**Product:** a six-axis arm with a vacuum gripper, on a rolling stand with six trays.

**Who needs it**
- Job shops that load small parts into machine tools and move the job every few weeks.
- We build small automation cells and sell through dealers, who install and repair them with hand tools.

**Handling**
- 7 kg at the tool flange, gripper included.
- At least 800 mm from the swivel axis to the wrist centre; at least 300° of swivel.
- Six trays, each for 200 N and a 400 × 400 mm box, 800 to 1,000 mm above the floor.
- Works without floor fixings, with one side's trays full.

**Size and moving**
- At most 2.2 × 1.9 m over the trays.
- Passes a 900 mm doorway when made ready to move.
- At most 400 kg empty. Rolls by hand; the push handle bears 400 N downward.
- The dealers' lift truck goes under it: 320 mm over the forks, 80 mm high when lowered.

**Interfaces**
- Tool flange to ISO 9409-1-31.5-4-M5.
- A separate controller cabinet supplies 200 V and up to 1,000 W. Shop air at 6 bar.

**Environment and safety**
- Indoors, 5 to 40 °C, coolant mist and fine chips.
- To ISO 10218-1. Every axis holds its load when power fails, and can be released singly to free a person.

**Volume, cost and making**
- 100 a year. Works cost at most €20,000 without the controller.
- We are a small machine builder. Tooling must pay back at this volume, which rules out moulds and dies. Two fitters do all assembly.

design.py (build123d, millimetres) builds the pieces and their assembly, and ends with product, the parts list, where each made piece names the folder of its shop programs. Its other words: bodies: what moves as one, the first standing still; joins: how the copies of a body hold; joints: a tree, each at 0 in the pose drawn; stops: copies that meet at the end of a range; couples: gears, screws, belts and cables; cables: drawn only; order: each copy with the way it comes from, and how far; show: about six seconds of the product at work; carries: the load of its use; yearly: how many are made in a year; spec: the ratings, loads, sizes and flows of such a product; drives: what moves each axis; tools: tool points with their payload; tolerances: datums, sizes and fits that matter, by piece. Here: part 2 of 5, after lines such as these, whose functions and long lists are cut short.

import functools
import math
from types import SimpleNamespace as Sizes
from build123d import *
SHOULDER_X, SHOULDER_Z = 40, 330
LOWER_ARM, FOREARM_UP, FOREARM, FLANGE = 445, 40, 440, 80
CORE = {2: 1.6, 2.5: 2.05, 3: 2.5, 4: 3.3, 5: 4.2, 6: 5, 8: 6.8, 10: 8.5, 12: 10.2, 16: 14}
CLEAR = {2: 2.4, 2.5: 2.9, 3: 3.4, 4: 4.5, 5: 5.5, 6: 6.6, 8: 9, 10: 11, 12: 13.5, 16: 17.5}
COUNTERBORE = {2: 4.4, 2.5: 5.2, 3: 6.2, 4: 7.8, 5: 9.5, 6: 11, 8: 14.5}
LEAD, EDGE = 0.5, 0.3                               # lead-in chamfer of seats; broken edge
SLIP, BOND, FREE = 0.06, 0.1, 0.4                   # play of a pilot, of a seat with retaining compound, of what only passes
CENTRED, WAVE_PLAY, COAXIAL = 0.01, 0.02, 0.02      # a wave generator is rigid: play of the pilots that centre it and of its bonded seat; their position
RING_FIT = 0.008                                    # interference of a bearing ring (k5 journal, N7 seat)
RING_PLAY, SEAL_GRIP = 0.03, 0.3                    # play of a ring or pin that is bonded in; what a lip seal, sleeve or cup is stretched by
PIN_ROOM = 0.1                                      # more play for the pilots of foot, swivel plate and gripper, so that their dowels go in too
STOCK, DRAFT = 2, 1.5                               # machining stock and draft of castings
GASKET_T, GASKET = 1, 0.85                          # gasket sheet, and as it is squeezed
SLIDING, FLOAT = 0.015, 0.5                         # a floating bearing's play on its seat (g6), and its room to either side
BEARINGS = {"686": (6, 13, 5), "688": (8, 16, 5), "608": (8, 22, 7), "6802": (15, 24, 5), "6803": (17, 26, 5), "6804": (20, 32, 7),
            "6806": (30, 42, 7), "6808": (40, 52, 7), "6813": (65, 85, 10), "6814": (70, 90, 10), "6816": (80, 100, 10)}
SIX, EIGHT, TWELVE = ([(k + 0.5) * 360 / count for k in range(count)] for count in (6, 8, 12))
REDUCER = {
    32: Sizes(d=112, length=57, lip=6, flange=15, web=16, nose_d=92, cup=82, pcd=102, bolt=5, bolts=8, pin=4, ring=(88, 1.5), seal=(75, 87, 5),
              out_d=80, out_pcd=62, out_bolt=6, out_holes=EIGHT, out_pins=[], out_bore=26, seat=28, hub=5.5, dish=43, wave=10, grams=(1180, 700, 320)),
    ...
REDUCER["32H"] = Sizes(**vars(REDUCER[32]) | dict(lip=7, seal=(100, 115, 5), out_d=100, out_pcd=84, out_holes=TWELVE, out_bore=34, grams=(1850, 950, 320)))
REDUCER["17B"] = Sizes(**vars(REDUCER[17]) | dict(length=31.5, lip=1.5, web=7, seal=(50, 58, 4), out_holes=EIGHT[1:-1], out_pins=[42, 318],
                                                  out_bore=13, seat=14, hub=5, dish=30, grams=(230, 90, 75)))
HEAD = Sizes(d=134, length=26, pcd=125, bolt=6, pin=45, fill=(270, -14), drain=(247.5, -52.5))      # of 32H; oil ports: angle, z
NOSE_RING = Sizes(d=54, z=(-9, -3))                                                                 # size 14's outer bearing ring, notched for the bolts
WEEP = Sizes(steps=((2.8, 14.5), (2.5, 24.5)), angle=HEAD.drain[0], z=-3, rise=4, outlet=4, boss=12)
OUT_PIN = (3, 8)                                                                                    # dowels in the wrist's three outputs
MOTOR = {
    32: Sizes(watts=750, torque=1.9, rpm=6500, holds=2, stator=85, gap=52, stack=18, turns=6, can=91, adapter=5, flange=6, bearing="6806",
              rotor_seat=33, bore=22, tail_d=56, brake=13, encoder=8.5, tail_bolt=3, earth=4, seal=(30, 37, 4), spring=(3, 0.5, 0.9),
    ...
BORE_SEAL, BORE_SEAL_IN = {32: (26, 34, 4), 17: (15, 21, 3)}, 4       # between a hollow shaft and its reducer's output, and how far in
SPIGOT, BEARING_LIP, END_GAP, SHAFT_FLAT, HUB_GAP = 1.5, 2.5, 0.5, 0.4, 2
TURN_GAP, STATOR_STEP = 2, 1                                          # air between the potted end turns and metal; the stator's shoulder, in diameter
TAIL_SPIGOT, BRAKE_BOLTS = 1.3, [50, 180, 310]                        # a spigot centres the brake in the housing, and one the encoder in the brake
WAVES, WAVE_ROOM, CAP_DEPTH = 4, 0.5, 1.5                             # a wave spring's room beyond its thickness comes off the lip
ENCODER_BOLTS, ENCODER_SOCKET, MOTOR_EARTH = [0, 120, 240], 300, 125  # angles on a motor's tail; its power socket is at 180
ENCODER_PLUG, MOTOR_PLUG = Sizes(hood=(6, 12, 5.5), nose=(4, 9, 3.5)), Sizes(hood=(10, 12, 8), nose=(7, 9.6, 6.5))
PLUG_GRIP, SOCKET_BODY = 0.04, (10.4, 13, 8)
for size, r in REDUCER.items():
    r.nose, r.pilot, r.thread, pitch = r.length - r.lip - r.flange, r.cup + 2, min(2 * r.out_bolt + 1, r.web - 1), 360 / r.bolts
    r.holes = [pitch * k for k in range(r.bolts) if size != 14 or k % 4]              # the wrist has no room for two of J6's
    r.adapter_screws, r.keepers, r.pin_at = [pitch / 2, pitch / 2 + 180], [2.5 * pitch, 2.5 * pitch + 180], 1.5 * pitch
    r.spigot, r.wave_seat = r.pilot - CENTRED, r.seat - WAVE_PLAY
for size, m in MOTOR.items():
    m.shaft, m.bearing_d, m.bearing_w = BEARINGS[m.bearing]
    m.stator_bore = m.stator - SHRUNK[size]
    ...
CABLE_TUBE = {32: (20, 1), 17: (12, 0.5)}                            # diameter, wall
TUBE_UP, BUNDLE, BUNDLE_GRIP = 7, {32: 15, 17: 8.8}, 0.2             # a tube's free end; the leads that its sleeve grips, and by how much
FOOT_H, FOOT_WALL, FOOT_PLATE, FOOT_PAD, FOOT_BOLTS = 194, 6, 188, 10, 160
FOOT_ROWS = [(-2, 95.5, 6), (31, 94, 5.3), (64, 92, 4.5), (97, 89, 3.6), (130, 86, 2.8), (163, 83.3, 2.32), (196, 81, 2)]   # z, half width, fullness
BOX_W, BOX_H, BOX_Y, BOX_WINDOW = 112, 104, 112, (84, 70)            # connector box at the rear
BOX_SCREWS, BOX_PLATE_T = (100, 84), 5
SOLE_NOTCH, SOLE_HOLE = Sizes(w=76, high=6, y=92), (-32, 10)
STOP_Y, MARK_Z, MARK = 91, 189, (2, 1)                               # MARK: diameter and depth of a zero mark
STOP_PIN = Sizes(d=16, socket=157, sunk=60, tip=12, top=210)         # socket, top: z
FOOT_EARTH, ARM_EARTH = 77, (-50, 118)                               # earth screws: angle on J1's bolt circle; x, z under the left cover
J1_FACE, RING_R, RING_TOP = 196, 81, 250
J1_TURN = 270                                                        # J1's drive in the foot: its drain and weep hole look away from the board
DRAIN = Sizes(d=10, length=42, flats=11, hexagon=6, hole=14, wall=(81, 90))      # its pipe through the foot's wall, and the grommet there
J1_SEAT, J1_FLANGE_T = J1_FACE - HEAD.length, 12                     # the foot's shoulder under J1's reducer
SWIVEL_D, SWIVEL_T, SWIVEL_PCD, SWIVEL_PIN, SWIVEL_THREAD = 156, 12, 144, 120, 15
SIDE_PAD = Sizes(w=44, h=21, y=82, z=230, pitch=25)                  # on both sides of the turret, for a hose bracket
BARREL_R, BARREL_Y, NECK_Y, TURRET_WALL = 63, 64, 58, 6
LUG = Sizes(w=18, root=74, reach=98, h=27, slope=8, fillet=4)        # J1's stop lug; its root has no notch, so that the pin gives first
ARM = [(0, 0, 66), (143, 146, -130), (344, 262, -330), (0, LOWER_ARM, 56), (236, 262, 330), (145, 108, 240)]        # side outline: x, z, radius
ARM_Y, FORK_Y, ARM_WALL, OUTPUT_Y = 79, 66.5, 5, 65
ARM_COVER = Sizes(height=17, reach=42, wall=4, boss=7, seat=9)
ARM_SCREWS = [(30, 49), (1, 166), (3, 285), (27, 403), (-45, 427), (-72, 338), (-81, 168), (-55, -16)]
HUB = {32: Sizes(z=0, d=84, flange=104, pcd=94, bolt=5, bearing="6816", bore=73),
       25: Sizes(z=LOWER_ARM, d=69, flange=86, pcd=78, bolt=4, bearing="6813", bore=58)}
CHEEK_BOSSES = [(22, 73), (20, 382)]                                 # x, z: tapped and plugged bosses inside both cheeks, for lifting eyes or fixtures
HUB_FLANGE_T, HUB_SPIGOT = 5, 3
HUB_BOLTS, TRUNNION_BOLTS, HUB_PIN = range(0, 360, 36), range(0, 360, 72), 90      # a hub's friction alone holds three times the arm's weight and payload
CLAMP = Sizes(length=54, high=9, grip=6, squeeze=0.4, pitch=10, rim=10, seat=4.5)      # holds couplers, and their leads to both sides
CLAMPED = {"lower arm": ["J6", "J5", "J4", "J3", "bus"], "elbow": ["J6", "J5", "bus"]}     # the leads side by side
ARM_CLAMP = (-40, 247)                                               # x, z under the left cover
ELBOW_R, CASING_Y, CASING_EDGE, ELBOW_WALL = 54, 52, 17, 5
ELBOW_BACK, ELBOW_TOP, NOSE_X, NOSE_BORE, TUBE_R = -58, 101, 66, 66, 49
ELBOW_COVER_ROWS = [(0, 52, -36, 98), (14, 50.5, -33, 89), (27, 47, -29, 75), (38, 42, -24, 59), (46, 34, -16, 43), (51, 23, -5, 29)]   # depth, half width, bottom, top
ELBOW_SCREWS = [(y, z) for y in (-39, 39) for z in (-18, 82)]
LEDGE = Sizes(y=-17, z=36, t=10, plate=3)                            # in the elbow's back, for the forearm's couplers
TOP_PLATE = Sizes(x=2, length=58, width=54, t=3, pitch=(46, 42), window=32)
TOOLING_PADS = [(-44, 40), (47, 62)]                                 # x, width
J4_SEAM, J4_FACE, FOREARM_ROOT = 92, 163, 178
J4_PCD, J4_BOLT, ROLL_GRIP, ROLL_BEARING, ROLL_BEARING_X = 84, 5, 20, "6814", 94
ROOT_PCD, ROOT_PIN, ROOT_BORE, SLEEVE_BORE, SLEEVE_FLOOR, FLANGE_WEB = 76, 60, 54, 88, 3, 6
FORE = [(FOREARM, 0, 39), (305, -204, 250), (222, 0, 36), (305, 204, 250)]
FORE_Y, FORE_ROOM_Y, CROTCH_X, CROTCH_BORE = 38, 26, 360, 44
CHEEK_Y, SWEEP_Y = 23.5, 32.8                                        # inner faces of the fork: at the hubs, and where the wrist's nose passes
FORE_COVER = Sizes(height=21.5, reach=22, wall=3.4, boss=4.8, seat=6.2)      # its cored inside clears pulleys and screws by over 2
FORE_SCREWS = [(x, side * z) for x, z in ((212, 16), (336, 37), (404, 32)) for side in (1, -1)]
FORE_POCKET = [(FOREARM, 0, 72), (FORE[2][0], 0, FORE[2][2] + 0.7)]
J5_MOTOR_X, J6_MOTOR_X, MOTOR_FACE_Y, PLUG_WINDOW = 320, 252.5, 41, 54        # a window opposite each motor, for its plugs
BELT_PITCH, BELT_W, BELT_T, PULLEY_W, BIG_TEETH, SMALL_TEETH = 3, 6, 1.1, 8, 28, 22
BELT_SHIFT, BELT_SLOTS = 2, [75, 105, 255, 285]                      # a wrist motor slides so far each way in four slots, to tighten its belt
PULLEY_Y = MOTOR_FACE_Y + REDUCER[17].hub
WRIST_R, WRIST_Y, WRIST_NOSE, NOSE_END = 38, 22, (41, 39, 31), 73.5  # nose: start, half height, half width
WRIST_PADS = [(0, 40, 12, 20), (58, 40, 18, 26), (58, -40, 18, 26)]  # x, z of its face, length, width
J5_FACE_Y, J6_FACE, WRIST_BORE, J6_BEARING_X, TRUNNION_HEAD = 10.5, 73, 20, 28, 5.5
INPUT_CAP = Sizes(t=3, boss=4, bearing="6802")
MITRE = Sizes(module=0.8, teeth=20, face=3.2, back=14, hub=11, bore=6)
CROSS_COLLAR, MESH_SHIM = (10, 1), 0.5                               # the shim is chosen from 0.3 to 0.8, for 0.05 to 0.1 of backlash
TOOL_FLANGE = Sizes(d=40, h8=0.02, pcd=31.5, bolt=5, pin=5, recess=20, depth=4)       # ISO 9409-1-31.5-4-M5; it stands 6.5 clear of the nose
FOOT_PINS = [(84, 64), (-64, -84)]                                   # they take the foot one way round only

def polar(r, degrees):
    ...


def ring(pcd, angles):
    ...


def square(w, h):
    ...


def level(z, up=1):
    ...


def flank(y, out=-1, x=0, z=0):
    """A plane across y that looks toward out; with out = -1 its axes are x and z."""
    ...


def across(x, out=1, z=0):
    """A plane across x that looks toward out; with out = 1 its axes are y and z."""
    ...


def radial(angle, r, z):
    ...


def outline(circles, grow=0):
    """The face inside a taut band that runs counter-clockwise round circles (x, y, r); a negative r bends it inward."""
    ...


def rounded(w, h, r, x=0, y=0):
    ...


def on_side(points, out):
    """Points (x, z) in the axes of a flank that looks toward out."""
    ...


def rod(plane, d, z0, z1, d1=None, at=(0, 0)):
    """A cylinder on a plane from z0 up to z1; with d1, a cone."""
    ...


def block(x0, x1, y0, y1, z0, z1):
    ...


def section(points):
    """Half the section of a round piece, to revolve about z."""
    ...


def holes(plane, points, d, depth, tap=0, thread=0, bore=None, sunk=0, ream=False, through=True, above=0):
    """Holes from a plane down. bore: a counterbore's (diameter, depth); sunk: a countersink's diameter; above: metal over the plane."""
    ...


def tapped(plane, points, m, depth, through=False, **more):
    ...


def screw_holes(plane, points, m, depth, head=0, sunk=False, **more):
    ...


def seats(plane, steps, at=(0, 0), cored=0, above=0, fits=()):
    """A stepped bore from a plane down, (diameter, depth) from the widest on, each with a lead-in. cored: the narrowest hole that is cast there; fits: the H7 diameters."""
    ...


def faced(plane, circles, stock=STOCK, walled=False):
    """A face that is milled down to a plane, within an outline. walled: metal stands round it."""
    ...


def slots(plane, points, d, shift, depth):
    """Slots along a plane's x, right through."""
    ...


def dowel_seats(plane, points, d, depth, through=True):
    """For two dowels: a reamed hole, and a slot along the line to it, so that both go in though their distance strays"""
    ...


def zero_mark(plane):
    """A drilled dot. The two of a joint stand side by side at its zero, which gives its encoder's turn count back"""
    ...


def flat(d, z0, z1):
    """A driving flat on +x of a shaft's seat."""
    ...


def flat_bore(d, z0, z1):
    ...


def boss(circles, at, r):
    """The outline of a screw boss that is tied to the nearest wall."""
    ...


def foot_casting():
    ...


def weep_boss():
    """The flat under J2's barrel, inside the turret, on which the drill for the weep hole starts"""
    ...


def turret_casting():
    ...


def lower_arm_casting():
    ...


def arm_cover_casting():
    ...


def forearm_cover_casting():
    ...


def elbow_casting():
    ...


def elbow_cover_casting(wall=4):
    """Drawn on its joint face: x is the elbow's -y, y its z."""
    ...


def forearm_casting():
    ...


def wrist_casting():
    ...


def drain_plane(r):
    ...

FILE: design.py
def make_foot():
    back, under = flank(BOX_Y, 1, 0, BOX_H / 2), level(J1_SEAT - J1_FLANGE_T - STOCK, -1)
    with BuildPart() as foot:
        add(foot_casting()[1])
        faced(level(0, -1), rounded(200, 240, 5))
        faced(level(SOLE_NOTCH.high, -1), rounded(SOLE_NOTCH.w, 16, 5, 0, SOLE_NOTCH.y + 8), stock=SOLE_NOTCH.high, walled=True)
        holes(flank(-FOOT_PLATE / 2 - STOCK, -1), [SOLE_HOLE], 3, 2 * STOCK, through=False)
        dowel_seats(level(0, -1), [(x, -y) for x, y in FOOT_PINS[::-1]], 6, FOOT_PAD + STOCK)
        faced(level(FOOT_H), rounded(176, 208, 5))
        seats(level(FOOT_H), [(HEAD.d + PIN_ROOM, FOOT_H - J1_SEAT), (REDUCER[32].d + 1, FOOT_H - J1_SEAT + J1_FLANGE_T + STOCK)],
              cored=REDUCER[32].d + 1 - 2 * STOCK)
        screw_holes(under, ring(HEAD.pcd, EIGHT), HEAD.bolt, J1_FLANGE_T + STOCK, head=STOCK)
        holes(level(J1_SEAT), ring(HEAD.pcd, [HEAD.pin + J1_TURN]), REDUCER[32].pin, 5, ream=True, through=False)
        holes(across(-RING_R - STOCK, -1, J1_FACE + HEAD.fill[1]), [(0, 0)], 9, RING_R + STOCK - HEAD.d / 2 + 0.5)      # to J1's oil plug
        holes(drain_plane(DRAIN.wall[1] + 1), [(0, 0)], DRAIN.hole, DRAIN.wall[1] - DRAIN.wall[0] + 3)
        holes(across(-FOOT_ROWS[0][1], -1, WEEP.outlet - 1), [(0, 0)], WEEP.outlet, FOOT_WALL + 1, above=0.5)            # shows what weeps
        holes(level(FOOT_PAD + STOCK), square(FOOT_BOLTS, FOOT_BOLTS), CLEAR[10], FOOT_PAD + STOCK, bore=(20, STOCK), above=0.5)
        tapped(level(J1_SEAT), ring(HEAD.pcd, [FOOT_EARTH]), 4, J1_FLANGE_T + STOCK, through=True)
        faced(level(STOP_PIN.socket), rounded(70, 36, 11, 0, STOP_Y - STOP_PIN.d / 2 + 17), stock=FOOT_H - STOP_PIN.socket, walled=True)
        holes(level(STOP_PIN.socket), [(0, STOP_Y)], STOP_PIN.d, STOP_PIN.sunk - END_GAP, ream=True, through=False)
        faced(back, rounded(BOX_W + 10, BOX_H + 10, 5), stock=STOCK + 3)
        tapped(back, square(*BOX_SCREWS), 4, 9)
        for plane in (flank(-RING_R, -1, 0, MARK_Z), across(RING_R, 1, MARK_Z)):                 # zero marks
            holes(plane, [(0, 0)], 6, 9, ream=True, through=False, above=1)
    return foot.part


def barrel_seats(size, x, z, cored):
    """Both ends of a barrel: the drive goes in from -y against a shoulder, the support bearing from +y."""
    r, m, (_, outer, width) = REDUCER[size], MOTOR[size], BEARINGS[HUB[size].bearing]
    depth = m.seat - OUTPUT_Y + BARREL_Y
    for out in (-1, 1):
        faced(flank(out * BARREL_Y, out, x, z), [(0, 0, r.d / 2 + 12)], walled=True)
    seats(flank(-BARREL_Y, -1, x, z), [(r.d, depth), (m.can + 2, depth + 16)], cored=cored, fits=[r.d])
    tapped(flank(depth - BARREL_Y, -1, x, z), ring(r.pcd, r.holes), r.bolt, 16, through=True)
    holes(flank(depth - BARREL_Y, -1, x, z), ring(r.pcd, [r.pin_at]), r.pin, 5, ream=True, through=False)
    seats(flank(BARREL_Y, 1, x, z), [(outer - RING_FIT, width), (outer - 6, width + 5)], cored=outer - 9, fits=[outer - RING_FIT])


def make_turret():
    under, land, pad = level(J1_FACE, -1), level(J1_FACE + SWIVEL_T, -1), SIDE_PAD
    with BuildPart() as turret:
        add(turret_casting()[1])
        faced(under, rounded(200, 180, 5), stock=STOCK + 2.5)
        seats(under, [(SWIVEL_D, SWIVEL_T)], cored=2 * (NECK_Y - TURRET_WALL - 1))
        holes(land, ring(SWIVEL_PCD, [-SWIVEL_PIN]), 6, 10, ream=True, through=False)
        tapped(land, ring(SWIVEL_PCD, TWELVE), 5, SWIVEL_THREAD)
        barrel_seats(32, SHOULDER_X, SHOULDER_Z, cored=0)
        holes(weep_boss(), [(0, 0)], WEEP.outlet, 12.5)                                                                       # under J2's weep hole
        holes(across(-RING_R, -1, J1_FACE + SWIVEL_T + WEEP.outlet - 1), [(0, 0)], WEEP.outlet, 17)                           # and out at the rear
        for out in (-1, 1):
            face = flank(out * pad.y, out, 0, pad.z)
            faced(face, rounded(pad.w + 12, pad.h + 12, 7), walled=True)
            tapped(face, [(-pad.pitch / 2, 0), (pad.pitch / 2, 0)], 5, 8)
        zero_mark(across(LUG.reach, 1, J1_FACE + 6))
        zero_mark(Plane((SHOULDER_X + BARREL_R, -NECK_Y, SHOULDER_Z), z_dir=(1, 0, 0)))
    return turret.part


def clamp_width(body):
    return len(CLAMPED[body]) * CLAMP.pitch + 2 * CLAMP.rim


def clamp_screws(body):
    return [(side * (clamp_width(body) - CLAMP.rim - 1) / 2, 0) for side in (-1, 1)]


def clamp_way(body, lead):
    return (CLAMPED[body].index(lead) - (len(CLAMPED[body]) - 1) / 2) * CLAMP.pitch


ARM_CLAMP_SEAT, LEDGE_FACE = flank(ARM_Y, 1, *ARM_CLAMP), Plane((ELBOW_BACK, LEDGE.y, LEDGE.z), (0, 1, 0), (-1, 0, 0))      # their y points down


def make_lower_arm():
    with BuildPart() as arm:
        add(lower_arm_casting()[1])
        for out in (-1, 1):
            side = flank(out * ARM_Y, out)
            faced(side, on_side(rounded(180, 590, 5, -16, 218), out))
            for hub in HUB.values():
                ledge = flank(out * (ARM_Y - HUB_FLANGE_T), out, 0, hub.z)
                seats(flank(out * ARM_Y, out, 0, hub.z), [(hub.flange + 1, HUB_FLANGE_T), (hub.d, ARM_Y - FORK_Y + 1)],
                      cored=hub.d - 2 * STOCK, fits=[hub.d])
                tapped(ledge, ring(hub.pcd, HUB_BOLTS if out < 0 else TRUNNION_BOLTS), hub.bolt, ARM_Y - HUB_FLANGE_T - FORK_Y, through=True)
                if out < 0:
                    holes(ledge, ring(hub.pcd, [HUB_PIN]), 4, ARM_Y - HUB_FLANGE_T - FORK_Y, ream=True)
            tapped(side, on_side(ARM_SCREWS, out), 4, 7.5)
            tapped(side, on_side(CHEEK_BOSSES, out), 6, ARM_Y - FORK_Y + 5, through=True)
        tapped(flank(ARM_Y, 1), on_side([ARM_EARTH], 1), 4, 8.2)
        tapped(ARM_CLAMP_SEAT, clamp_screws("lower arm"), 4, 7)
        zero_mark(Plane((ARM[0][2], 4 - ARM_Y, 0), z_dir=(1, 0, 0)))
        zero_mark(Plane((0, 4 - ARM_Y, LOWER_ARM + ARM[3][2]), z_dir=(0, 0, 1)))
    return arm.part


def machined_cover(casting, size, screws, m, seat, height):
    with BuildPart() as cover:
        add(casting[1])
        faced(level(0, -1), rounded(*size), stock=STOCK + 0.5)
        holes(level(seat), screws, CLEAR[m], seat, bore=(COUNTERBORE[m] + 0.2, 0), above=height - seat + 0.5)
    return cover.part


def make_lower_arm_cover(hand=1):
    """hand 1 covers the drive hubs; its mirror image, -1, the trunnions and the harness."""
    casting = [part if hand > 0 else part.mirror(Plane.XZ) for part in arm_cover_casting()]
    return machined_cover(casting, (180, 590, 5, -16, -218 * hand), [(x, hand * y) for x, y in ARM_SCREWS], 4, ARM_COVER.seat, ARM_COVER.height)


def make_forearm_cover():
    return machined_cover(forearm_cover_casting(), (304, 100, 5, 332, 0), FORE_SCREWS, 3, FORE_COVER.seat, FORE_COVER.height)


def make_elbow_cover():
    return machined_cover(elbow_cover_casting(), (112, 144, 5, 0, -31), ELBOW_SCREWS, 4, ARM_COVER.seat, ELBOW_COVER_ROWS[-1][0])


def gasket(circles, width, screws, m, tab):
    with BuildPart() as sheet:
        extrude(outline(circles, -0.3), GASKET_T)
        extrude(outline(circles, -width), GASKET_T, mode=Mode.SUBTRACT)
        for at in screws:
            extrude(outline(boss(circles, at, tab)), GASKET_T)
        extrude(outline(circles, -0.3), GASKET_T, mode=Mode.INTERSECT)
        with Locations(*screws):
            Hole(CLEAR[m] / 2)
    return sheet.part


def make_lower_arm_gasket():
    return gasket(ARM, ARM_COVER.wall + 2, ARM_SCREWS, 4, ARM_COVER.boss)


def make_forearm_gasket():
    return gasket(FORE, FORE_COVER.wall + 1, FORE_SCREWS, 3, FORE_COVER.boss)


def make_elbow_gasket():
    _, half, bottom, top = ELBOW_COVER_ROWS[0]
    return gasket(rounded(2 * half - 1, top - bottom - 3, CASING_EDGE - 2, 0, (top + bottom) / 2), 7, ELBOW_SCREWS, 4, 7)


def make_elbow():
    nose, top, plate = across(NOSE_X, 1, FOREARM_UP), level(ELBOW_TOP), TOP_PLATE
    with BuildPart() as elbow:
        add(elbow_casting()[1])
        barrel_seats(25, 0, 0, cored=MOTOR[25].can - 3)
        faced(nose, rounded(104, 104, 5), stock=2 * STOCK)
        seats(nose, [(NOSE_BORE, 6)], cored=NOSE_BORE - 2 * STOCK, fits=[NOSE_BORE])
        tapped(nose, ring(J4_PCD, SIX), J4_BOLT, 11.5)
        faced(across(ELBOW_BACK, -1), rounded(112, 150, 5, 0, 30), stock=2 * STOCK)
        tapped(across(ELBOW_BACK, -1), ELBOW_SCREWS, 4, 8)
        tapped(LEDGE_FACE, clamp_screws("elbow"), 4, 8)
        faced(top, rounded(124, 72, 5))
        seats(top, [(plate.window, 11)], at=(plate.x, 0))
        tapped(top, [(plate.x + x, y) for x, y in square(*plate.pitch)], 3, 10.5, through=True)
        tapped(top, [(x, side * (width / 2 - 8)) for x, width in TOOLING_PADS for side in (-1, 1)], 3, 3.5)      # for tooling
        zero_mark(Plane((0, 4 - BARREL_Y, ELBOW_R), z_dir=(0, 0, 1)))
    return elbow.part


def make_valve_plate():
    with BuildPart() as plate:
        with BuildSketch():
            RectangleRounded(TOP_PLATE.length, TOP_PLATE.width, 5)
            with GridLocations(*TOP_PLATE.pitch, 2, 2):
                Circle(CLEAR[3] / 2, mode=Mode.SUBTRACT)
        extrude(amount=TOP_PLATE.t)
    return plate.part


def make_valve_plate_gasket():
    with BuildPart() as sheet:
        with BuildSketch():
            RectangleRounded(TOP_PLATE.length, TOP_PLATE.width, 5)
            Circle(TOP_PLATE.window / 2 + 1, mode=Mode.SUBTRACT)
            with GridLocations(*TOP_PLATE.pitch, 2, 2):
                Circle(CLEAR[3] / 2, mode=Mode.SUBTRACT)
        extrude(amount=GASKET_T)
    return sheet.part


def make_roll_housing():
    """The tube before the elbow that carries J4's drive, and its second bearing; z = 0 lies on the elbow's nose."""
    r, m, d, (bore, _, width) = REDUCER[17], MOTOR[17], 2 * TUBE_R, BEARINGS[ROLL_BEARING]
    length, seam, shoulder, pilot = J4_FACE - 1 - NOSE_X, J4_SEAM - 0.5 - NOSE_X, J4_FACE - m.seat - NOSE_X, NOSE_BORE - SLIP
    stop, journal = ROLL_BEARING_X - NOSE_X, bore + RING_FIT
    with BuildPart() as tube:
        revolve(section([(60, -4, EDGE), (pilot, -4, LEAD), (pilot, 0), (d, 0, EDGE), (d, seam, EDGE), (bore + 4, seam), (bore + 4, stop),
                         (journal, stop), (journal, stop + width), (bore - FREE, stop + width + 1), (bore - FREE, length, LEAD),
                         (r.d, length, LEAD), (r.d, shoulder), (m.can + 2, shoulder, LEAD), (m.can + 2, shoulder - 10, EDGE), (60, shoulder - 10)]),
                Axis.Z)
        screw_holes(level(seam), ring(J4_PCD, SIX), J4_BOLT, seam, head=seam - ROLL_GRIP)
        tapped(level(shoulder), ring(r.pcd, r.holes), r.bolt, 7)
        holes(level(shoulder), ring(r.pcd, [r.pin_at + 180]), r.pin, 5, ream=True, through=False)
        zero_mark(across(-TUBE_R, -1, seam - 3.5))
    return tube.part


def make_forearm_flange():
    """Joins J4's output, at z = 0, to the forearm's root, and clamps the sleeve's floor between."""
    r, d, tube, web = REDUCER[17], SLEEVE_BORE - SLIP, CABLE_TUBE[17][0] + BOND, FLANGE_WEB
    t, end = FOREARM_ROOT - SLEEVE_FLOOR - J4_FACE, FOREARM_ROOT + HUB_SPIGOT - J4_FACE
    with BuildPart() as flange:
        revolve(section([(tube, -HUB_SPIGOT, LEAD), (r.out_bore - SLIP, -HUB_SPIGOT, LEAD), (r.out_bore - SLIP, 0), (d, 0, LEAD), (d, t, 1),
                         (ROOT_BORE - SLIP, t), (ROOT_BORE - SLIP, end, LEAD), (44, end, LEAD), (44, web), (tube, web, LEAD)]), Axis.Z)
        screw_holes(level(web), ring(r.out_pcd, r.out_holes), r.out_bolt, web)
        dowel_seats(level(web), ring(r.out_pcd, r.out_pins), OUT_PIN[0], web)
        screw_holes(level(0, -1), ring(ROOT_PCD, SIX), 4, t, head=4.5)
        holes(level(t), ring(ROOT_PCD, [ROOT_PIN]), 4, 7, ream=True, through=False)
    return flange.part


def make_forearm_sleeve():
    """Turns with the forearm; its mouth rides on J4's second bearing, which floats in it. z = 0 lies on the forearm's root."""
    d, back, (_, outer, width) = 2 * TUBE_R, J4_SEAM - FOREARM_ROOT, BEARINGS[ROLL_BEARING]
    seat, deep = outer + SLIDING, ROLL_BEARING_X + width + 2 * FLOAT - FOREARM_ROOT
    with BuildPart() as sleeve:
        revolve(section([(seat, back, 1), (d, back, EDGE), (d, 0, EDGE), (ROOT_BORE + FREE, 0, EDGE), (ROOT_BORE + FREE, -SLEEVE_FLOOR, LEAD),
                         (SLEEVE_BORE, -SLEEVE_FLOOR), (SLEEVE_BORE, deep, LEAD), (seat, deep)]), Axis.Z)
        screw_holes(level(0), ring(ROOT_PCD, SIX), 4, SLEEVE_FLOOR)
        holes(level(0), ring(ROOT_PCD, [ROOT_PIN]), 4, SLEEVE_FLOOR, ream=True)
        zero_mark(across(-TUBE_R, -1, back + 3.5))
    return sleeve.part


def make_forearm():
    r, m, root, (_, outer, width) = REDUCER["17B"], MOTOR[17], across(FOREARM_ROOT, -1), BEARINGS["6808"]
    motor_seat, reducer_seat = MOTOR_FACE_Y - m.adapter - m.flange, J5_FACE_Y + r.lip + r.nose
    with BuildPart() as arm:
        add(forearm_casting()[1])
        for out, x in ((-1, J5_MOTOR_X), (1, J6_MOTOR_X)):
            side, ledge = flank(out * FORE_Y, out), flank(out * motor_seat, out, x)
            faced(side, FORE_POCKET, stock=TUBE_R - FORE_Y, walled=True)
            seats(side, [(r.d + 2 * BELT_SHIFT, FORE_Y - motor_seat)], at=(x, 0), cored=m.can - 3)
            for shift in (-BELT_SHIFT, BELT_SHIFT):                   # room for the motor to slide
                seats(ledge, [(m.can + 1, motor_seat - FORE_ROOM_Y + 2)], at=(shift, 0), cored=m.can - 3 - 2 * BELT_SHIFT)
            tapped(ledge, ring(r.pcd, BELT_SLOTS), 3, motor_seat - FORE_ROOM_Y + 0.5, through=True)
            tapped(side, FORE_SCREWS[:4], 3, 6)
            tapped(side, FORE_SCREWS[4:], 3, FORE_Y - SWEEP_Y, through=True)
        seats(flank(-FORE_Y, -1, FOREARM), [(r.d, FORE_Y - reducer_seat), (r.nose_d + 1, FORE_Y - CHEEK_Y + 1)], cored=41, fits=[r.d])
        tapped(flank(-reducer_seat, -1, FOREARM), ring(r.pcd, r.holes), r.bolt, reducer_seat - CHEEK_Y, through=True)
        seats(flank(FORE_Y, 1, FOREARM), [(outer - RING_FIT, width), (outer - 6, FORE_Y - CHEEK_Y + 1)], cored=41, fits=[outer - RING_FIT])
        faced(root, rounded(104, 104, 5), stock=2 * STOCK)
        seats(root, [(ROOT_BORE, HUB_SPIGOT + 2)], cored=ROOT_BORE - 2 * STOCK, fits=[ROOT_BORE])
        tapped(root, ring(ROOT_PCD, SIX), 4, 11)
        holes(root, ring(ROOT_PCD, [180 - ROOT_PIN]), 4, 8, ream=True, through=False)
        zero_mark(Plane((FOREARM, -SWEEP_Y, FORE[0][2] + 0.8), z_dir=(0, 0, 1)))
    return arm.part


def make_wrist():
    r5, r6, bearing = REDUCER["17B"], REDUCER[14], BEARINGS["608"][1] - RING_FIT
    (_, seal, seal_w), floor = r5.seal, J6_FACE - r6.length
    with BuildPart() as wrist:
        add(wrist_casting()[1])
        for out in (-1, 1):
            faced(flank(out * WRIST_Y, out), [(0, 0, WRIST_NOSE[0] - 0.3)], walled=True)
        seats(flank(-WRIST_Y), [(seal, seal_w), (r5.nose_d + 1, WRIST_Y - J5_FACE_Y), (WRIST_BORE, 2 * WRIST_Y + 0.5)], fits=[seal, WRIST_BORE])
        seats(flank(WRIST_Y, 1), [(WRIST_BORE, 4)], fits=[WRIST_BORE])                # the lead-in of that bore's far end
        screw_holes(flank(WRIST_Y, 1), ring(r5.out_pcd, r5.out_holes), r5.out_bolt, WRIST_Y + J5_FACE_Y)
        dowel_seats(flank(-J5_FACE_Y), ring(r5.out_pcd, r5.out_pins[::-1]), OUT_PIN[0], OUT_PIN[1] / 2 + 0.6, through=False)
        faced(across(NOSE_END), rounded(70, 84, 5), stock=STOCK + 1)
        seats(across(NOSE_END), [(r6.d, NOSE_END - floor), (bearing, NOSE_END - J6_BEARING_X), (18, NOSE_END - 4)], fits=[r6.d, bearing])
        tapped(across(floor), ring(r6.pcd, r6.holes), r6.bolt, 6)
        holes(across(-WRIST_R, -1), [(0, 0)], CORE[6], WRIST_R - WRIST_BORE / 2 + 1, tap=6, thread=7, through=False, above=0.5)      # to grease the gears
        for x, z, length, width in WRIST_PADS[1:]:                                    # for a hose clip
            tapped(level(z, math.copysign(1, z)), [(x, -width / 4), (x, width / 4)], 3, 5)
        zero_mark(Plane((0, -WRIST_PADS[0][3] / 4, WRIST_PADS[0][1]), z_dir=(0, 0, 1)))
        zero_mark(Plane((NOSE_END - 3, 0, 34.5), z_dir=(1, 0, 3)))
    return wrist.part


# ================================================================ drives
def make_motor_housing(size):
    r, m, d, seat = REDUCER[size], MOTOR[size], REDUCER[size].d - FREE, MOTOR[size].bearing_d + SLIDING
    bore, lip, neck = m.stator_bore, m.tail_pilot, -m.adapter - m.flange              # the stator is shrunk in
    bottom, wall = m.floor - m.bearing_w - m.spring_room, m.floor - m.back
    with BuildPart() as housing:
        revolve(section([(lip, m.back, EDGE), (m.can, m.back, 1 if size > 17 else EDGE), (m.can, neck), (d, neck, LEAD), (d, -m.adapter, EDGE),
                         (bore, -m.adapter, LEAD), (bore, m.stack_back), (m.stator - STATOR_STEP, m.stack_back), (m.stator - STATOR_STEP, m.floor),
                         (seat, m.floor, LEAD), (seat, bottom), (lip, bottom)]), Axis.Z)
        screw_holes(level(-m.adapter), ring(r.pcd, r.holes), r.bolt, m.flange)
        if size == 17:
            slots(level(-m.adapter), ring(r.pcd, BELT_SLOTS), CLEAR[r.bolt], BELT_SHIFT, m.flange)
        tapped(level(-m.adapter), ring(r.pcd, r.adapter_screws), m.tail_bolt, m.flange, through=True)
        tapped(level(-m.adapter), ring(r.pcd, r.keepers), r.bolt, m.flange, through=True)
        holes(level(-m.adapter), ring(r.pcd, [r.pin_at]), r.pin, m.flange, ream=True)
        tapped(level(m.back, -1), ring(m.tail_pcd, BRAKE_BOLTS), m.tail_bolt, wall, through=True)
        tapped(level(m.back, -1), ring(2 * m.earth_r, [-MOTOR_EARTH]), m.earth, wall if size > 17 else 4.2, through=size > 17)
        holes(level(m.back, -1), [(-m.lead_r, 0)], 3.2, wall)                            # for the winding's leads
    return housing.part


def make_motor_adapter(size):
    """Carries the front bearing, and in its boss the seal that keeps the reducer's oil or grease out of the motor."""
    r, m, d = REDUCER[size], MOTOR[size], REDUCER[size].d - FREE
    seat, pilot, (_, seal, width), top = m.bearing_d - RING_FIT, m.stator_bore - CENTRED, m.seal, r.hub - END_GAP
    with BuildPart() as adapter:
        revolve(section([(seat, -m.bearing_w, LEAD), (pilot, -m.bearing_w, LEAD), (pilot, -m.adapter), (d, -m.adapter, EDGE), (d, 0, EDGE),
                         (r.spigot, 0), (r.spigot, SPIGOT, LEAD), (r.dish - 2, SPIGOT), (r.dish - 2, top, EDGE), (seal, top, LEAD),
                         (seal, top - width), (seal - 1.5, top - width), (seal - 1.5, 0), (seat, 0)]), Axis.Z)
        screw_holes(level(0), ring(r.pcd, r.holes + r.keepers), r.bolt, m.adapter)
        screw_holes(level(0), ring(r.pcd, r.adapter_screws), m.tail_bolt, m.adapter, head=m.sunk)
        if size == 17:
            slots(level(0), ring(r.pcd, BELT_SLOTS), CLEAR[r.bolt], BELT_SHIFT, m.adapter)
        if size == 32:
            mouth = Plane(radial(WEEP.angle, d / 2, WEEP.z).location * Rot(0, -WEEP.rise, 0))
            for wide, depth in WEEP.steps:
                holes(mouth, [(0, 0)], wide, depth, through=False, above=0.2)
                mouth = mouth.offset(-depth)
    return adapter.part

def make_rotor_shaft(size, hollow=False):
    """Its bore is blind, so that no oil passes; a hollow one, for J1's and J4's leads, reaches on to a seal in the reducer's output.

    Where a seal runs, it is induction hardened to 56 HRC and plunge ground.
    """
    r, m, seat, journal = REDUCER[size], MOTOR[size], REDUCER[size].seat - SLIP, MOTOR[size].shaft + RING_FIT
    glued, collar, nose = m.rotor_seat - BOND, m.stack_front + 1, r.hub + r.wave
    driving = r.wave_seat if hollow or size > 17 else seat            # J5's and J6's motors carry a pulley
    if hollow:
        spout, tip = BORE_SEAL[size][0], r.length - HUB_SPIGOT - END_GAP
        front = [(driving, nose), (spout, nose), (spout, tip, EDGE), (m.bore, tip, EDGE)]
    else:
        front = [(driving, nose, EDGE), (0, nose), (0, 0), (m.bore, 0)]
    with BuildPart() as shaft:
        revolve(section([(m.bore, m.shaft_end, EDGE), (seat, m.shaft_end, EDGE), (seat, m.back), (journal, m.back, EDGE), (journal, m.floor),
                         (glued, m.floor, EDGE), (glued, collar), (m.rotor_seat + 2, collar), (m.rotor_seat + 2, -m.bearing_w - 1),
                         (m.rotor_seat, -m.bearing_w - 1), (m.rotor_seat, -m.bearing_w), (journal, -m.bearing_w),
                         (journal, 0), (m.track, END_GAP), (m.track, r.hub, EDGE if size > 25 else 0.2), (driving, r.hub), *front]), Axis.Z)
        flat(seat, r.hub, nose)
        flat(seat, m.shaft_end, m.back)
    return shaft.part


def make_wave_spring(size):
    """Drawn at its free height; z = 0 is the middle of its room. The rear bearing slides in its seat, so the spring loads both."""
    m, (width, t, squeeze) = MOTOR[size], MOTOR[size].spring
    rims = [Edge.make_spline([(*polar(r, a), (WAVE_ROOM + squeeze) / 2 * math.cos(math.radians(WAVES * a)) - t / 2) for a in range(0, 360, 9)],
                             periodic=True, parameters=list(range(41)))
            for r in (m.bearing_d / 2 - 0.2 - width, m.bearing_d / 2 - 0.2)]
    with BuildPart() as spring:
        add(Solid.extrude(Face.make_surface_from_curves(*rims), (0, 0, t)))
    return spring.part


def make_stator(size):
    m = MOTOR[size]
    outer, inner, rear, front = m.stator - STATOR_STEP - 2 * TURN_GAP, m.gap + 3, m.stack_back - m.turns, m.stack_front + m.turns      # of the end turns
    with BuildPart() as stator:
        revolve(section([(inner, rear, 1), (outer, rear, 1), (outer, m.stack_back), (m.stator, m.stack_back), (m.stator, m.stack_front),
                         (outer, m.stack_front), (outer, front, 1), (inner, front, 1), (inner, m.stack_front),
                         (m.gap, m.stack_front), (m.gap, m.stack_back), (inner, m.stack_back)]), Axis.Z)
    return stator.part


def make_rotor(size):
    m = MOTOR[size]
    with BuildPart() as rotor:
        revolve(section([(m.rotor_seat, m.stack_back - 1), (m.gap - 1, m.stack_back - 1, EDGE), (m.gap - 1, m.stack_front + 1, EDGE),
                         (m.rotor_seat, m.stack_front + 1)]), Axis.Z)
    return rotor.part


def tail_sizes(size):
    m = MOTOR[size]
    return m, REDUCER[size].seat + 2, m.tail_pcd - 2 * m.tail_bolt - 1.5, m.back - m.brake       # motor, hub and disc diameters, the brake's rear face


def motor_socket(size):
    """Phases, earth and brake: in the small motor's encoder, facing back, and on the larger ones' brakes, facing sideways."""
    m = MOTOR[size]
    if size == 17:
        return Pos(-m.power_r, 0, m.end)
    return Plane((-m.power_r, -SOCKET_BODY[2] / 2, m.back - SOCKET_BODY[0] / 2), (0, 0, 1), (0, 1, 0)).location


def encoder_socket(size):
    return Rot(0, 0, ENCODER_SOCKET - 180) * Pos(-MOTOR[size].signal_r, 0, MOTOR[size].end)


def brake_threads(size):
    m, _, _, rear = tail_sizes(size)
    return [(level(rear, -1), p, m.tail_bolt, 2 * m.tail_bolt) for p in ring(m.tail_pcd, ENCODER_BOLTS)]


def make_brake(size):
    """Its steel body is screwed to the housing by itself, and has the encoder's pilot and threads in its back."""
    m, hub, plate, rear = tail_sizes(size)
    spigot, nose, recess = m.tail_pilot - RING_PLAY, m.back + TAIL_SPIGOT, rear + TAIL_SPIGOT + 0.2
    with BuildPart() as brake:
        revolve(section([(hub + 0.6, recess), (m.tail_pilot, recess), (m.tail_pilot, rear, EDGE), (m.tail_d, rear, EDGE), (m.tail_d, m.back, EDGE),
                         (spigot, m.back), (spigot, nose, 0.2), (hub + 0.6, nose), (hub + 0.6, m.back - 1.9), (plate + 0.6, m.back - 1.9),
                         (plate + 0.6, m.back - 4.1), (hub + 0.6, m.back - 4.1)]), Axis.Z)
        if size == 17:
            add(block(-m.lead_r - 1.5, 2 - m.tail_d / 2, -5.5, -2.2, m.back - 4, m.back - 1))       # coil terminal
        else:
            w, h, d = SOCKET_BODY
            add(motor_socket(size) * block(-w / 2, w / 2, -h / 2, h / 2 + 2, 0, d))
            add(motor_socket(size) * plug_nose(MOTOR_PLUG), mode=Mode.SUBTRACT)
        screw_holes(level(rear, -1), ring(m.tail_pcd, BRAKE_BOLTS), m.tail_bolt, m.brake, head=m.sunk)
        add([rod(plane, d, -depth, 0, at=p) for plane, p, d, depth in brake_threads(size)], mode=Mode.SUBTRACT)
    return brake.part


def make_brake_disc(size):
    m, hub, plate, rear = tail_sizes(size)
    with BuildPart() as part:
        add([rod(Plane.XY, hub, m.back - 7, m.back), rod(Plane.XY, plate, m.back - 4, m.back - 2)])
        add(flat_bore(REDUCER[size].seat, rear, m.back), mode=Mode.SUBTRACT)
    return part.part


def make_encoder(size):
    m, hub, plate, rear = tail_sizes(size)
    spigot, nose = m.tail_pilot - RING_PLAY, rear + TAIL_SPIGOT
    with BuildPart() as encoder:
        revolve(section([(hub + 0.6, m.end), (m.tail_d, m.end, LEAD), (m.tail_d, rear), (spigot, rear), (spigot, nose, 0.2), (hub + 0.6, nose),
                         (hub + 0.6, rear - 1.5), (plate + 0.6, rear - 1.5),
                         (plate + 0.6, rear - 3.5), (hub + 0.6, rear - 3.5)]), Axis.Z)
        add(encoder_socket(size) * block(-3.5, 4.5, -ENCODER_PLUG.hood[1] / 2, ENCODER_PLUG.hood[1] / 2, 0, m.encoder))
        add(encoder_socket(size) * plug_nose(ENCODER_PLUG), mode=Mode.SUBTRACT)
        if size == 17:
            w, h, _ = SOCKET_BODY
            add(motor_socket(size) * block(-w / 2, w / 2, -h / 2, h / 2, 0, m.encoder))
            add(motor_socket(size) * plug_nose(MOTOR_PLUG), mode=Mode.SUBTRACT)
        screw_holes(level(m.end, -1), ring(m.tail_pcd, ENCODER_BOLTS), m.tail_bolt, m.encoder, head=m.sunk)
    return encoder.part


def make_encoder_cap(size):
    """Covers the shaft's end."""
    m, hub, _, _ = tail_sizes(size)
    with BuildPart() as cap:
        revolve(section([(0, m.end - 0.8), (hub + 3, m.end - 0.8, EDGE), (hub + 3, m.end), (hub + 0.6 + PLUG_GRIP, m.end),
                         (hub + 0.6 + PLUG_GRIP, m.end + CAP_DEPTH, EDGE), (0, m.end + CAP_DEPTH)]), Axis.Z)
    return cap.part


def make_guide_bush(size):
    """In place of the cap on a hollow motor: its round mouth keeps the leads off the edges of shaft and tube."""
    (m, hub, _, _), (d, wall) = tail_sizes(size), CABLE_TUBE[size]
    bore, mouth = d - 2 * wall - FREE, m.end - 4
    with BuildPart() as bush:
        revolve(section([(bore, mouth), (hub + 3, mouth), (hub + 3, m.end), (hub + 0.6 + PLUG_GRIP, m.end),
                         (hub + 0.6 + PLUG_GRIP, m.end + CAP_DEPTH, EDGE), (bore, m.end + CAP_DEPTH, EDGE)]), Axis.Z)
        fillet(bush.faces().sort_by(Axis.Z)[0].inner_wires()[0].edges(), 3.5)
    return bush.part


def make_code_disc(size):
    m, hub, plate, rear = tail_sizes(size)
    with BuildPart() as part:
        add([rod(Plane.XY, hub, m.shaft_end, rear - 0.5), rod(Plane.XY, plate, rear - 3, rear - 2)])
        add(flat_bore(REDUCER[size].seat, m.end, rear), mode=Mode.SUBTRACT)
    return part.part


def plug_nose(plug, grip=0):
    w, h, d = plug.nose
    return block(-(w + grip) / 2, (w + grip) / 2, -h / 2, h / 2, 0, d) - block(w / 2 - 1.2, w, h / 2 - 1.5, h, 0, d)     # one corner is its key


def make_plug(plug):
    with BuildPart() as part:
        Box(*plug.hood, align=(Align.CENTER, Align.CENTER, Align.MAX))
        add(plug_nose(plug, PLUG_GRIP))
    return part.part


def head_threads():
    """Of 32H: (plane, place, size, depth) for the foot's bolts, the motor's, the oil plug and the drain pipe."""
    r = REDUCER["32H"]
    return ([(level(-HEAD.length, -1), p, HEAD.bolt, 14) for p in ring(HEAD.pcd, EIGHT)] + [(level(-r.length, -1), p, r.bolt, 11) for p in ring(r.pcd, r.holes)]
            + [(radial(angle, d / 2, z), (0, 0), 6, 6) for (angle, z), d in ((HEAD.fill, HEAD.d), (HEAD.drain, r.d - FREE))])


def output_threads(size):
    r = REDUCER[size]
    return [(level(0), p, r.out_bolt, r.thread) for p in ring(r.out_pcd, r.out_holes)]


def make_reducer_housing(size):
    """Circular spline and the crossed roller bearing's outer ring. J1's to J4's hold their own lip seal, so no oil or grease reaches the link."""
    r = REDUCER[size]
    (bore, cord), back, floor = r.ring, -r.length, (1.6 if r.cup > r.out_d else -0.1) - r.web
    if size == "32H":
        outside = [(r.d - FREE, back, LEAD), (r.d - FREE, -HEAD.length), (HEAD.d - SLIP, -HEAD.length, LEAD)]
    else:
        rim = r.d - (CENTRED if size == 14 else SLIP)   # J6's rim centres it on its input shaft
        outside = [(rim, back, LEAD), (rim, back + r.flange, EDGE), (r.nose_d, back + r.flange)]
    if size in ("17B", 14):
        outside += [(r.nose_d, -r.lip, LEAD)]
    else:
        outside += [(outside[-1][0], r.seal[2] - r.lip, LEAD), (r.seal[1], r.seal[2] - r.lip, LEAD), (r.seal[1], -r.lip)]
    with BuildPart() as housing:
        revolve(section([(r.pilot, back), (bore - 0.4 * cord, back), (bore - 0.4 * cord, back + 0.78 * cord), (bore + 2.4 * cord, back + 0.78 * cord),
                         (bore + 2.4 * cord, back), *outside, (r.out_d + 0.1, -r.lip), (r.out_d + 0.1, floor), (r.pilot, floor),
                         (r.pilot, back + r.hub + r.wave), (r.cup + 0.1, back + r.hub + r.wave), (r.cup + 0.1, back + SPIGOT + 0.1),
                         (r.pilot, back + SPIGOT + 0.1)]), Axis.Z)
        if size == "32H":
            add([rod(plane, m, -depth, 0.1, at=p) for plane, p, m, depth in head_threads()], mode=Mode.SUBTRACT)
            add([rod(radial(angle, r.cup / 2, z), 3, 0, 30) for angle, z in (HEAD.fill, HEAD.drain)], mode=Mode.SUBTRACT)
            holes(level(-HEAD.length, -1), ring(HEAD.pcd, [-HEAD.pin]), r.pin, 5, through=False)
        else:
            screw_holes(level(back + r.flange), ring(r.pcd, r.holes + (r.keepers if size in MOTOR else [])), r.bolt, r.flange)
        if size == 14:
            add(rod(Plane.XY, NOSE_RING.d, *NOSE_RING.z) - rod(Plane.XY, r.nose_d - 1, *NOSE_RING.z))
            add([rod(Plane.XY, COUNTERBORE[r.bolt], *NOSE_RING.z, at=p) for p in ring(r.pcd, r.holes)], mode=Mode.SUBTRACT)
    return housing.part


def make_reducer_output(size):
    """Output flange, the bearing's inner ring and the flexspline's cup."""
    r, mouth = REDUCER[size], HUB_GAP - REDUCER[size].length
    bore = r.out_bore + (SLIDING if size == 14 else -RING_FIT)        # J6's front bearing slides in
    floor, middle = 1.5 * (r.cup > r.out_d) - r.web, [(bore, 0, EDGE), (bore, -r.web)]
    if size == "17B":                                   # closed, with a pilot for the wrist; the input shaft's bearing has a shoulder inside
        deep = BEARINGS["686"][2] + 0.1 - r.web
        middle = [(WRIST_BORE - SLIP, 0), (WRIST_BORE - SLIP, SPIGOT, LEAD), (0, SPIGOT), (0, deep + END_GAP), (bore - 2, deep + END_GAP),
                  (bore - 2, deep), (bore, deep), (bore, -r.web, EDGE)]
    track = [(r.out_d, -r.lip), (r.seal[0], -r.lip), (r.seal[0], 0, LEAD)] if r.seal[0] < r.out_d else [(r.out_d, 0, LEAD)]
    with BuildPart() as output:
        revolve(section([(r.cup - 1.2, mouth), (r.cup, mouth), (r.cup, floor), (r.out_d, floor), *track, *middle,
                         (r.cup - 1.2, -r.web)]), Axis.Z)
        add([rod(plane, m, -depth, 0, at=p) for plane, p, m, depth in output_threads(size)]
            + [rod(Plane.XY, OUT_PIN[0], -OUT_PIN[1] / 2 - END_GAP, 0, at=p) for p in ring(r.out_pcd, r.out_pins)], mode=Mode.SUBTRACT)
    return output.part


def make_wave_generator(size):
    r = REDUCER[size]
    hub, top = r.hub - r.length, r.hub + r.wave - r.length
    with BuildPart() as wave:
        add(rod(Plane.XY, r.cup - 1.4, HUB_GAP + 1 - r.length, top))
        add(rod(Plane.XY, r.dish, -r.length, hub + 1), mode=Mode.SUBTRACT)
        add(rod(Plane.XY, r.seat + 3, hub, top))
        add(flat_bore(r.seat, hub, top), mode=Mode.SUBTRACT)
    return wave.part


def make_o_ring(size):
    bore, cord = REDUCER[size].ring
    with BuildPart() as seal:
        Torus((bore + cord) / 2, cord / 2)
    return seal.part


def make_lip_seal(shaft, bore, width):
    """Its open side, z = 0, faces the oil or grease."""
    t, rim, lip = min(3, (bore - shaft) / 4), bore + SEAL_GRIP, shaft - SEAL_GRIP
    with BuildPart() as seal:
        revolve(section([(bore - t, 0), (rim, 0, EDGE), (rim, width), (shaft + t, width), (lip, 1.4), (lip, 0.6), (shaft + t, 0.6),
                         (shaft + 2 * t, width - 1), (bore - t, width - 1)]), Axis.Z)
    return seal.part


def make_cable_tube(size):
    d, wall = CABLE_TUBE[size]
    with BuildPart() as tube:
        with BuildSketch():
            Circle(d / 2)
            Circle(d / 2 - wall, mode=Mode.SUBTRACT)
        extrude(amount=cable_tube_length(size))
    return tube.part


def cable_tube_length(size):
    return REDUCER[size].length - MOTOR[size].shaft_end + (SWIVEL_T if size == 32 else FLANGE_WEB) + TUBE_UP


def make_harness_sleeve(size):
    """Shrunk over the tube's end and the leads, once they are threaded: it takes their pull and twist off the plugs."""
    d, bundle = CABLE_TUBE[size][0] - SEAL_GRIP, BUNDLE[size] - BUNDLE_GRIP
    with BuildPart() as sleeve:
        revolve(section([(d, 0), (d + 3, 0), (d + 3, TUBE_UP + 1), (bundle + 3, TUBE_UP + 3), (bundle + 3, 2 * TUBE_UP + 2),
                         (bundle, 2 * TUBE_UP + 2), (bundle, TUBE_UP), (d, TUBE_UP)]), Axis.Z)
    return sleeve.part


def make_swivel_plate():
    r, tube, rim = REDUCER["32H"], CABLE_TUBE[32][0] + BOND, SWIVEL_D - SLIP - PIN_ROOM
    with BuildPart() as plate:
        revolve(section([(tube, -HUB_SPIGOT, LEAD), (r.out_bore - SLIP, -HUB_SPIGOT, LEAD), (r.out_bore - SLIP, 0), (rim, 0, EDGE),
                         (rim, SWIVEL_T, 1), (tube, SWIVEL_T, LEAD)]), Axis.Z)
        screw_holes(level(SWIVEL_T), ring(r.out_pcd, r.out_holes), r.out_bolt, SWIVEL_T, head=r.out_bolt + 0.5)
        screw_holes(level(0, -1), ring(SWIVEL_PCD, TWELVE), 5, SWIVEL_T, head=5.5)
        holes(level(SWIVEL_T), ring(SWIVEL_PCD, [SWIVEL_PIN]), 6, 8, ream=True, through=False)
    return plate.part


def make_drive_hub(size):
    """Reaches through the lower arm's cheek to the reducer's output, at z = 0."""
    r, hub, t = REDUCER[size], HUB[size], ARM_Y - OUTPUT_Y
    with BuildPart() as part:
        revolve(section([(0, -HUB_SPIGOT), (r.out_bore - SLIP, -HUB_SPIGOT, LEAD), (r.out_bore - SLIP, 0), (hub.d - SLIP, 0, LEAD),
                         (hub.d - SLIP, t - HUB_FLANGE_T),
                         (hub.flange, t - HUB_FLANGE_T, EDGE), (hub.flange, t, LEAD), (0, t)]), Axis.Z)
        screw_holes(level(t), ring(r.out_pcd, r.out_holes), r.out_bolt, t, head=r.out_bolt + 0.5)
        screw_holes(level(t), ring(hub.pcd, HUB_BOLTS), hub.bolt, HUB_FLANGE_T)
        holes(level(t), ring(hub.pcd, [HUB_PIN]), 4, HUB_FLANGE_T, ream=True)
        tapped(level(t), [(0, 0)], 6, t + HUB_SPIGOT, through=True)                       # to fill the reducer to its level, and to draw it empty
    return part.part


def make_trunnion(size):
    """The hollow journal opposite a drive. The reducer locates the joint, so this slides in its bearing, whose outer face is z = 0."""
    hub, t = HUB[size], ARM_Y - BARREL_Y
    journal, width = BEARINGS[hub.bearing][0] - SLIDING, BEARINGS[hub.bearing][2]
    with BuildPart() as part:
        revolve(section([(hub.bore, -width, 1), (journal, -width, LEAD), (journal, FLOAT), (hub.d - SLIP, FLOAT, EDGE), (hub.d - SLIP, t - HUB_FLANGE_T),
                         (hub.flange, t - HUB_FLANGE_T, EDGE),
                         (hub.flange, t, LEAD), (hub.bore, t, 2)]), Axis.Z)
        screw_holes(level(t), ring(hub.pcd, TRUNNION_BOLTS), hub.bolt, HUB_FLANGE_T)
    return part.part


# ================================================================ wrist
def make_input_cap():
    """Closes J5's reducer, whose rear face is z = 0, and carries its input shaft against a lip."""
    r, c, (_, outer, width) = REDUCER["17B"], INPUT_CAP, BEARINGS[INPUT_CAP.bearing]
    seat, lip = outer - RING_FIT, outer - 3
    with BuildPart() as cap:
        revolve(section([(seat, -c.boss, LEAD), (r.dish - 2, -c.boss, EDGE), (r.dish - 2, -SPIGOT), (r.spigot, -SPIGOT, LEAD), (r.spigot, 0),
                         (r.d - FREE, 0, EDGE), (r.d - FREE, c.t, LEAD), (lip, c.t, EDGE), (lip, width - c.boss), (seat, width - c.boss)]), Axis.Z)
        screw_holes(level(c.t), ring(r.pcd, r.holes), r.bolt, c.t)
    return cap.part


def make_bend_shaft():
    """J5's input shaft, between a shoulder in the output and the cap's lip; z = 0 is the reducer's rear face, the pulley is at +z."""
    r, (bore, _, width) = REDUCER["17B"], BEARINGS["686"]
    journal, main, boss = bore + RING_FIT, BEARINGS[INPUT_CAP.bearing][0] + RING_FIT, INPUT_CAP.boss
    seat, wave, pulley, inner = r.seat - SLIP, -r.hub - r.wave, PULLEY_Y - J5_FACE_Y - r.length, r.web - r.length
    with BuildPart() as shaft:
        revolve(section([(0, inner - width), (journal, inner - width, EDGE), (journal, inner), (8, inner), (8, wave), (r.wave_seat, wave, EDGE),
                         (r.wave_seat, -r.hub), (17, -r.hub), (17, -boss), (main, -boss), (main, pulley, EDGE), (seat, pulley),
                         (seat, pulley + PULLEY_W, EDGE), (0, pulley + PULLEY_W)]), Axis.Z)
        flat(seat, wave, -r.hub)
        flat(seat, pulley, pulley + PULLEY_W)
    return shaft.part


def make_wrist_trunnion():
    """Journal of the wrist, which slides in the fork's bearing, and housing of J6's cross shaft; z is the wrist's y."""
    r, width, end, pilot = REDUCER["17B"], BEARINGS["688"][2], PULLEY_Y - 1, WRIST_BORE - SLIP
    journal, seat, nose, face = BEARINGS["6808"][0] - SLIDING, BEARINGS["688"][1] - RING_FIT, MITRE.back + CROSS_COLLAR[1], WRIST_Y + MESH_SHIM
    with BuildPart() as part:
        revolve(section([(seat, nose, EDGE), (pilot, nose, LEAD), (pilot, face), (journal, face, LEAD), (journal, FORE_Y + FLOAT),
                         (journal + 3, FORE_Y + FLOAT), (journal + 3, end, EDGE),
                         (seat, end, EDGE), (seat, end - width), (seat - 2.5, end - width), (seat - 2.5, nose + width),
                         (seat, nose + width)]), Axis.Z)
        screw_holes(level(end), ring(r.out_pcd, r.out_holes), r.out_bolt, end - face, head=TRUNNION_HEAD)
    return part.part


def make_mesh_shim():
    """Under the wrist's trunnion: it sets how deep the cross shaft's gear meshes."""
    r = REDUCER["17B"]
    with BuildPart() as shim:
        with BuildSketch():
            Circle(BEARINGS["6808"][0] / 2 - LEAD)
            Circle((WRIST_BORE + FREE) / 2, mode=Mode.SUBTRACT)
            with Locations(*ring(r.out_pcd, r.out_holes)):
                Circle(CLEAR[r.out_bolt] / 2, mode=Mode.SUBTRACT)
        extrude(amount=MESH_SHIM)
    return shim.part


def make_cross_shaft():
    """Its collar lies between the gear and the bearing that takes the thrust. That bearing slips over the rest, where the other is bonded."""
    (bore, _, width), (d, t) = BEARINGS["688"], CROSS_COLLAR
    gear, pulley, journal, rest, shoulder = MITRE.bore - SLIP, REDUCER[14].seat - SLIP, bore + RING_FIT, bore - RING_PLAY, MITRE.back + t
    with BuildPart() as shaft:
        revolve(section([(0, 6), (gear, 6, EDGE), (gear, MITRE.back), (d, MITRE.back), (d, shoulder), (journal, shoulder),
                         (journal, shoulder + width), (rest, shoulder + width + END_GAP), (rest, PULLEY_Y, EDGE), (pulley, PULLEY_Y),
                         (pulley, PULLEY_Y + PULLEY_W, EDGE), (0, PULLEY_Y + PULLEY_W)]), Axis.Z)
        flat(gear, 6, MITRE.back)
        flat(pulley, PULLEY_Y, PULLEY_Y + PULLEY_W)
    return shaft.part


def make_flange_shaft():
    """J6's input shaft, between a shoulder in the wrist and the tool flange's pilot; z is the wrist's x.

    Its front bearing goes on in the wrist, where no anvil backs it: it is slipped on by hand and bonded, and slides in the reducer's output.
    """
    r, gear, front = REDUCER[14], MITRE.bore - SLIP, BEARINGS["686"][2]
    main, journal, collar = BEARINGS["608"][0] + RING_FIT, BEARINGS["686"][0] - RING_PLAY, J6_BEARING_X + BEARINGS["608"][2]
    seat, wave, inner, neck = r.seat - SLIP, J6_FACE - r.length + r.hub, J6_FACE - r.web, BEARINGS["608"][0] - FREE
    with BuildPart() as shaft:
        revolve(section([(0, 6), (gear, 6, EDGE), (gear, MITRE.back), (neck, MITRE.back), (neck, J6_BEARING_X - 1), (main, J6_BEARING_X),
                         (main, collar), (10, collar), (10, wave), (r.wave_seat, wave), (r.wave_seat, inner, 0.2),
                         (journal, inner), (journal, inner + front, EDGE), (0, inner + front)]), Axis.Z)
        flat(gear, 6, MITRE.back)
        flat(seat, wave, inner)
    return shaft.part


def make_mitre_gear():
    """Its pitch cone's apex is the origin."""
    m, heel = MITRE.module, MITRE.module * MITRE.teeth / math.sqrt(2)
    toe, quarter = 1 - MITRE.face / heel, math.pi * m / 4 + 0.06

    def spot(height, share, y=0):
        return Vector(heel + height, y * math.sqrt(2), heel - height) * (share / math.sqrt(2))

    flanks = [(-1.25 * m, 0.55 * quarter), (-0.5 * m, 0.76 * quarter), (0, quarter), (0.5 * m, 1.28 * quarter), (1.3 * m, 1.85 * quarter)]
    gap = Solid.make_loft([Wire.make_polygon([spot(h, share, w) for h, w in flanks] + [spot(h, share, -w) for h, w in flanks[::-1]])
                           for share in (toe - 0.08, 1.08)], True)
    rim = [spot(-1.6 * m, toe), spot(m, toe), spot(m, 1), spot(-2.2 * m, 1)]
    with BuildPart() as gear:
        revolve(section([(0, rim[0].Z), *((2 * p.X, p.Z) for p in rim), (MITRE.hub, rim[-1].Z), (MITRE.hub, MITRE.back), (0, MITRE.back)]), Axis.Z)
        add([gap.rotate(Axis.Z, 360 * k / MITRE.teeth) for k in range(MITRE.teeth)], mode=Mode.SUBTRACT)
        add(flat_bore(MITRE.bore, 0, MITRE.back), mode=Mode.SUBTRACT)
    return gear.part


def pulley_d(teeth):
    return teeth * BELT_PITCH / math.pi - 0.76


def make_pulley(teeth, bore, flanges=1):
    """The motors' pulleys guide the belts; those at the wrist have no outer flange, so that a belt slips on from the side."""
    d, rim = pulley_d(teeth), (PULLEY_W - BELT_W) / 2 - 0.2
    with BuildPart() as pulley:
        with BuildSketch():
            Circle(d / 2)
            with PolarLocations(d / 2 - 0.2, teeth):
                Circle(0.95, mode=Mode.SUBTRACT)
        extrude(amount=PULLEY_W)
        add([rod(Plane.XY, d + 3, z, z + rim) for z in (0, PULLEY_W - rim)[:flanges]])
        add(flat_bore(bore, 0, PULLEY_W), mode=Mode.SUBTRACT)
    return pulley.part


def make_belt(motor_x, teeth):
    """Drawn without its teeth"""
    wheels = [(motor_x, 0, pulley_d(BIG_TEETH) / 2), (FOREARM, 0, pulley_d(teeth) / 2)]
    with BuildPart() as belt:
        extrude(outline(wheels, BELT_T), BELT_W)
        extrude(outline(wheels), BELT_W, mode=Mode.SUBTRACT)
    return belt.part


def make_tool_flange():
    """ISO 9409-1-31.5-4-M5; z = 0 lies on J6's output. A tool centres on its rim, 40 h8, or in its recess, 20 H7."""
    r, f, t = REDUCER[14], TOOL_FLANGE, FLANGE - J6_FACE
    pilot, deep = r.out_bore - SLIP, BEARINGS["686"][2] + 0.1 - r.web
    with BuildPart() as flange:
        revolve(section([(0, deep + 1), (r.out_bore - 3, deep + 1), (r.out_bore - 3, deep), (pilot, deep, EDGE), (pilot, 0), (f.d - f.h8, 0, 1.5),
                         (f.d - f.h8, t, LEAD), (f.recess, t, LEAD), (f.recess, t - f.depth), (0, t - f.depth)]), Axis.Z)
        screw_holes(level(t), ring(r.out_pcd, r.out_holes), r.out_bolt, t, head=4.1)
        dowel_seats(level(t), ring(r.out_pcd, r.out_pins), OUT_PIN[0], t)
        tapped(level(t), ring(f.pcd, [45, 135, 225, 315]), f.bolt, t, through=True)
        holes(level(t), ring(f.pcd, [180]), f.pin, t, ream=True)
        zero_mark(flank(f.d / 2, 1, 0, t - f.depth))
    return flange.part
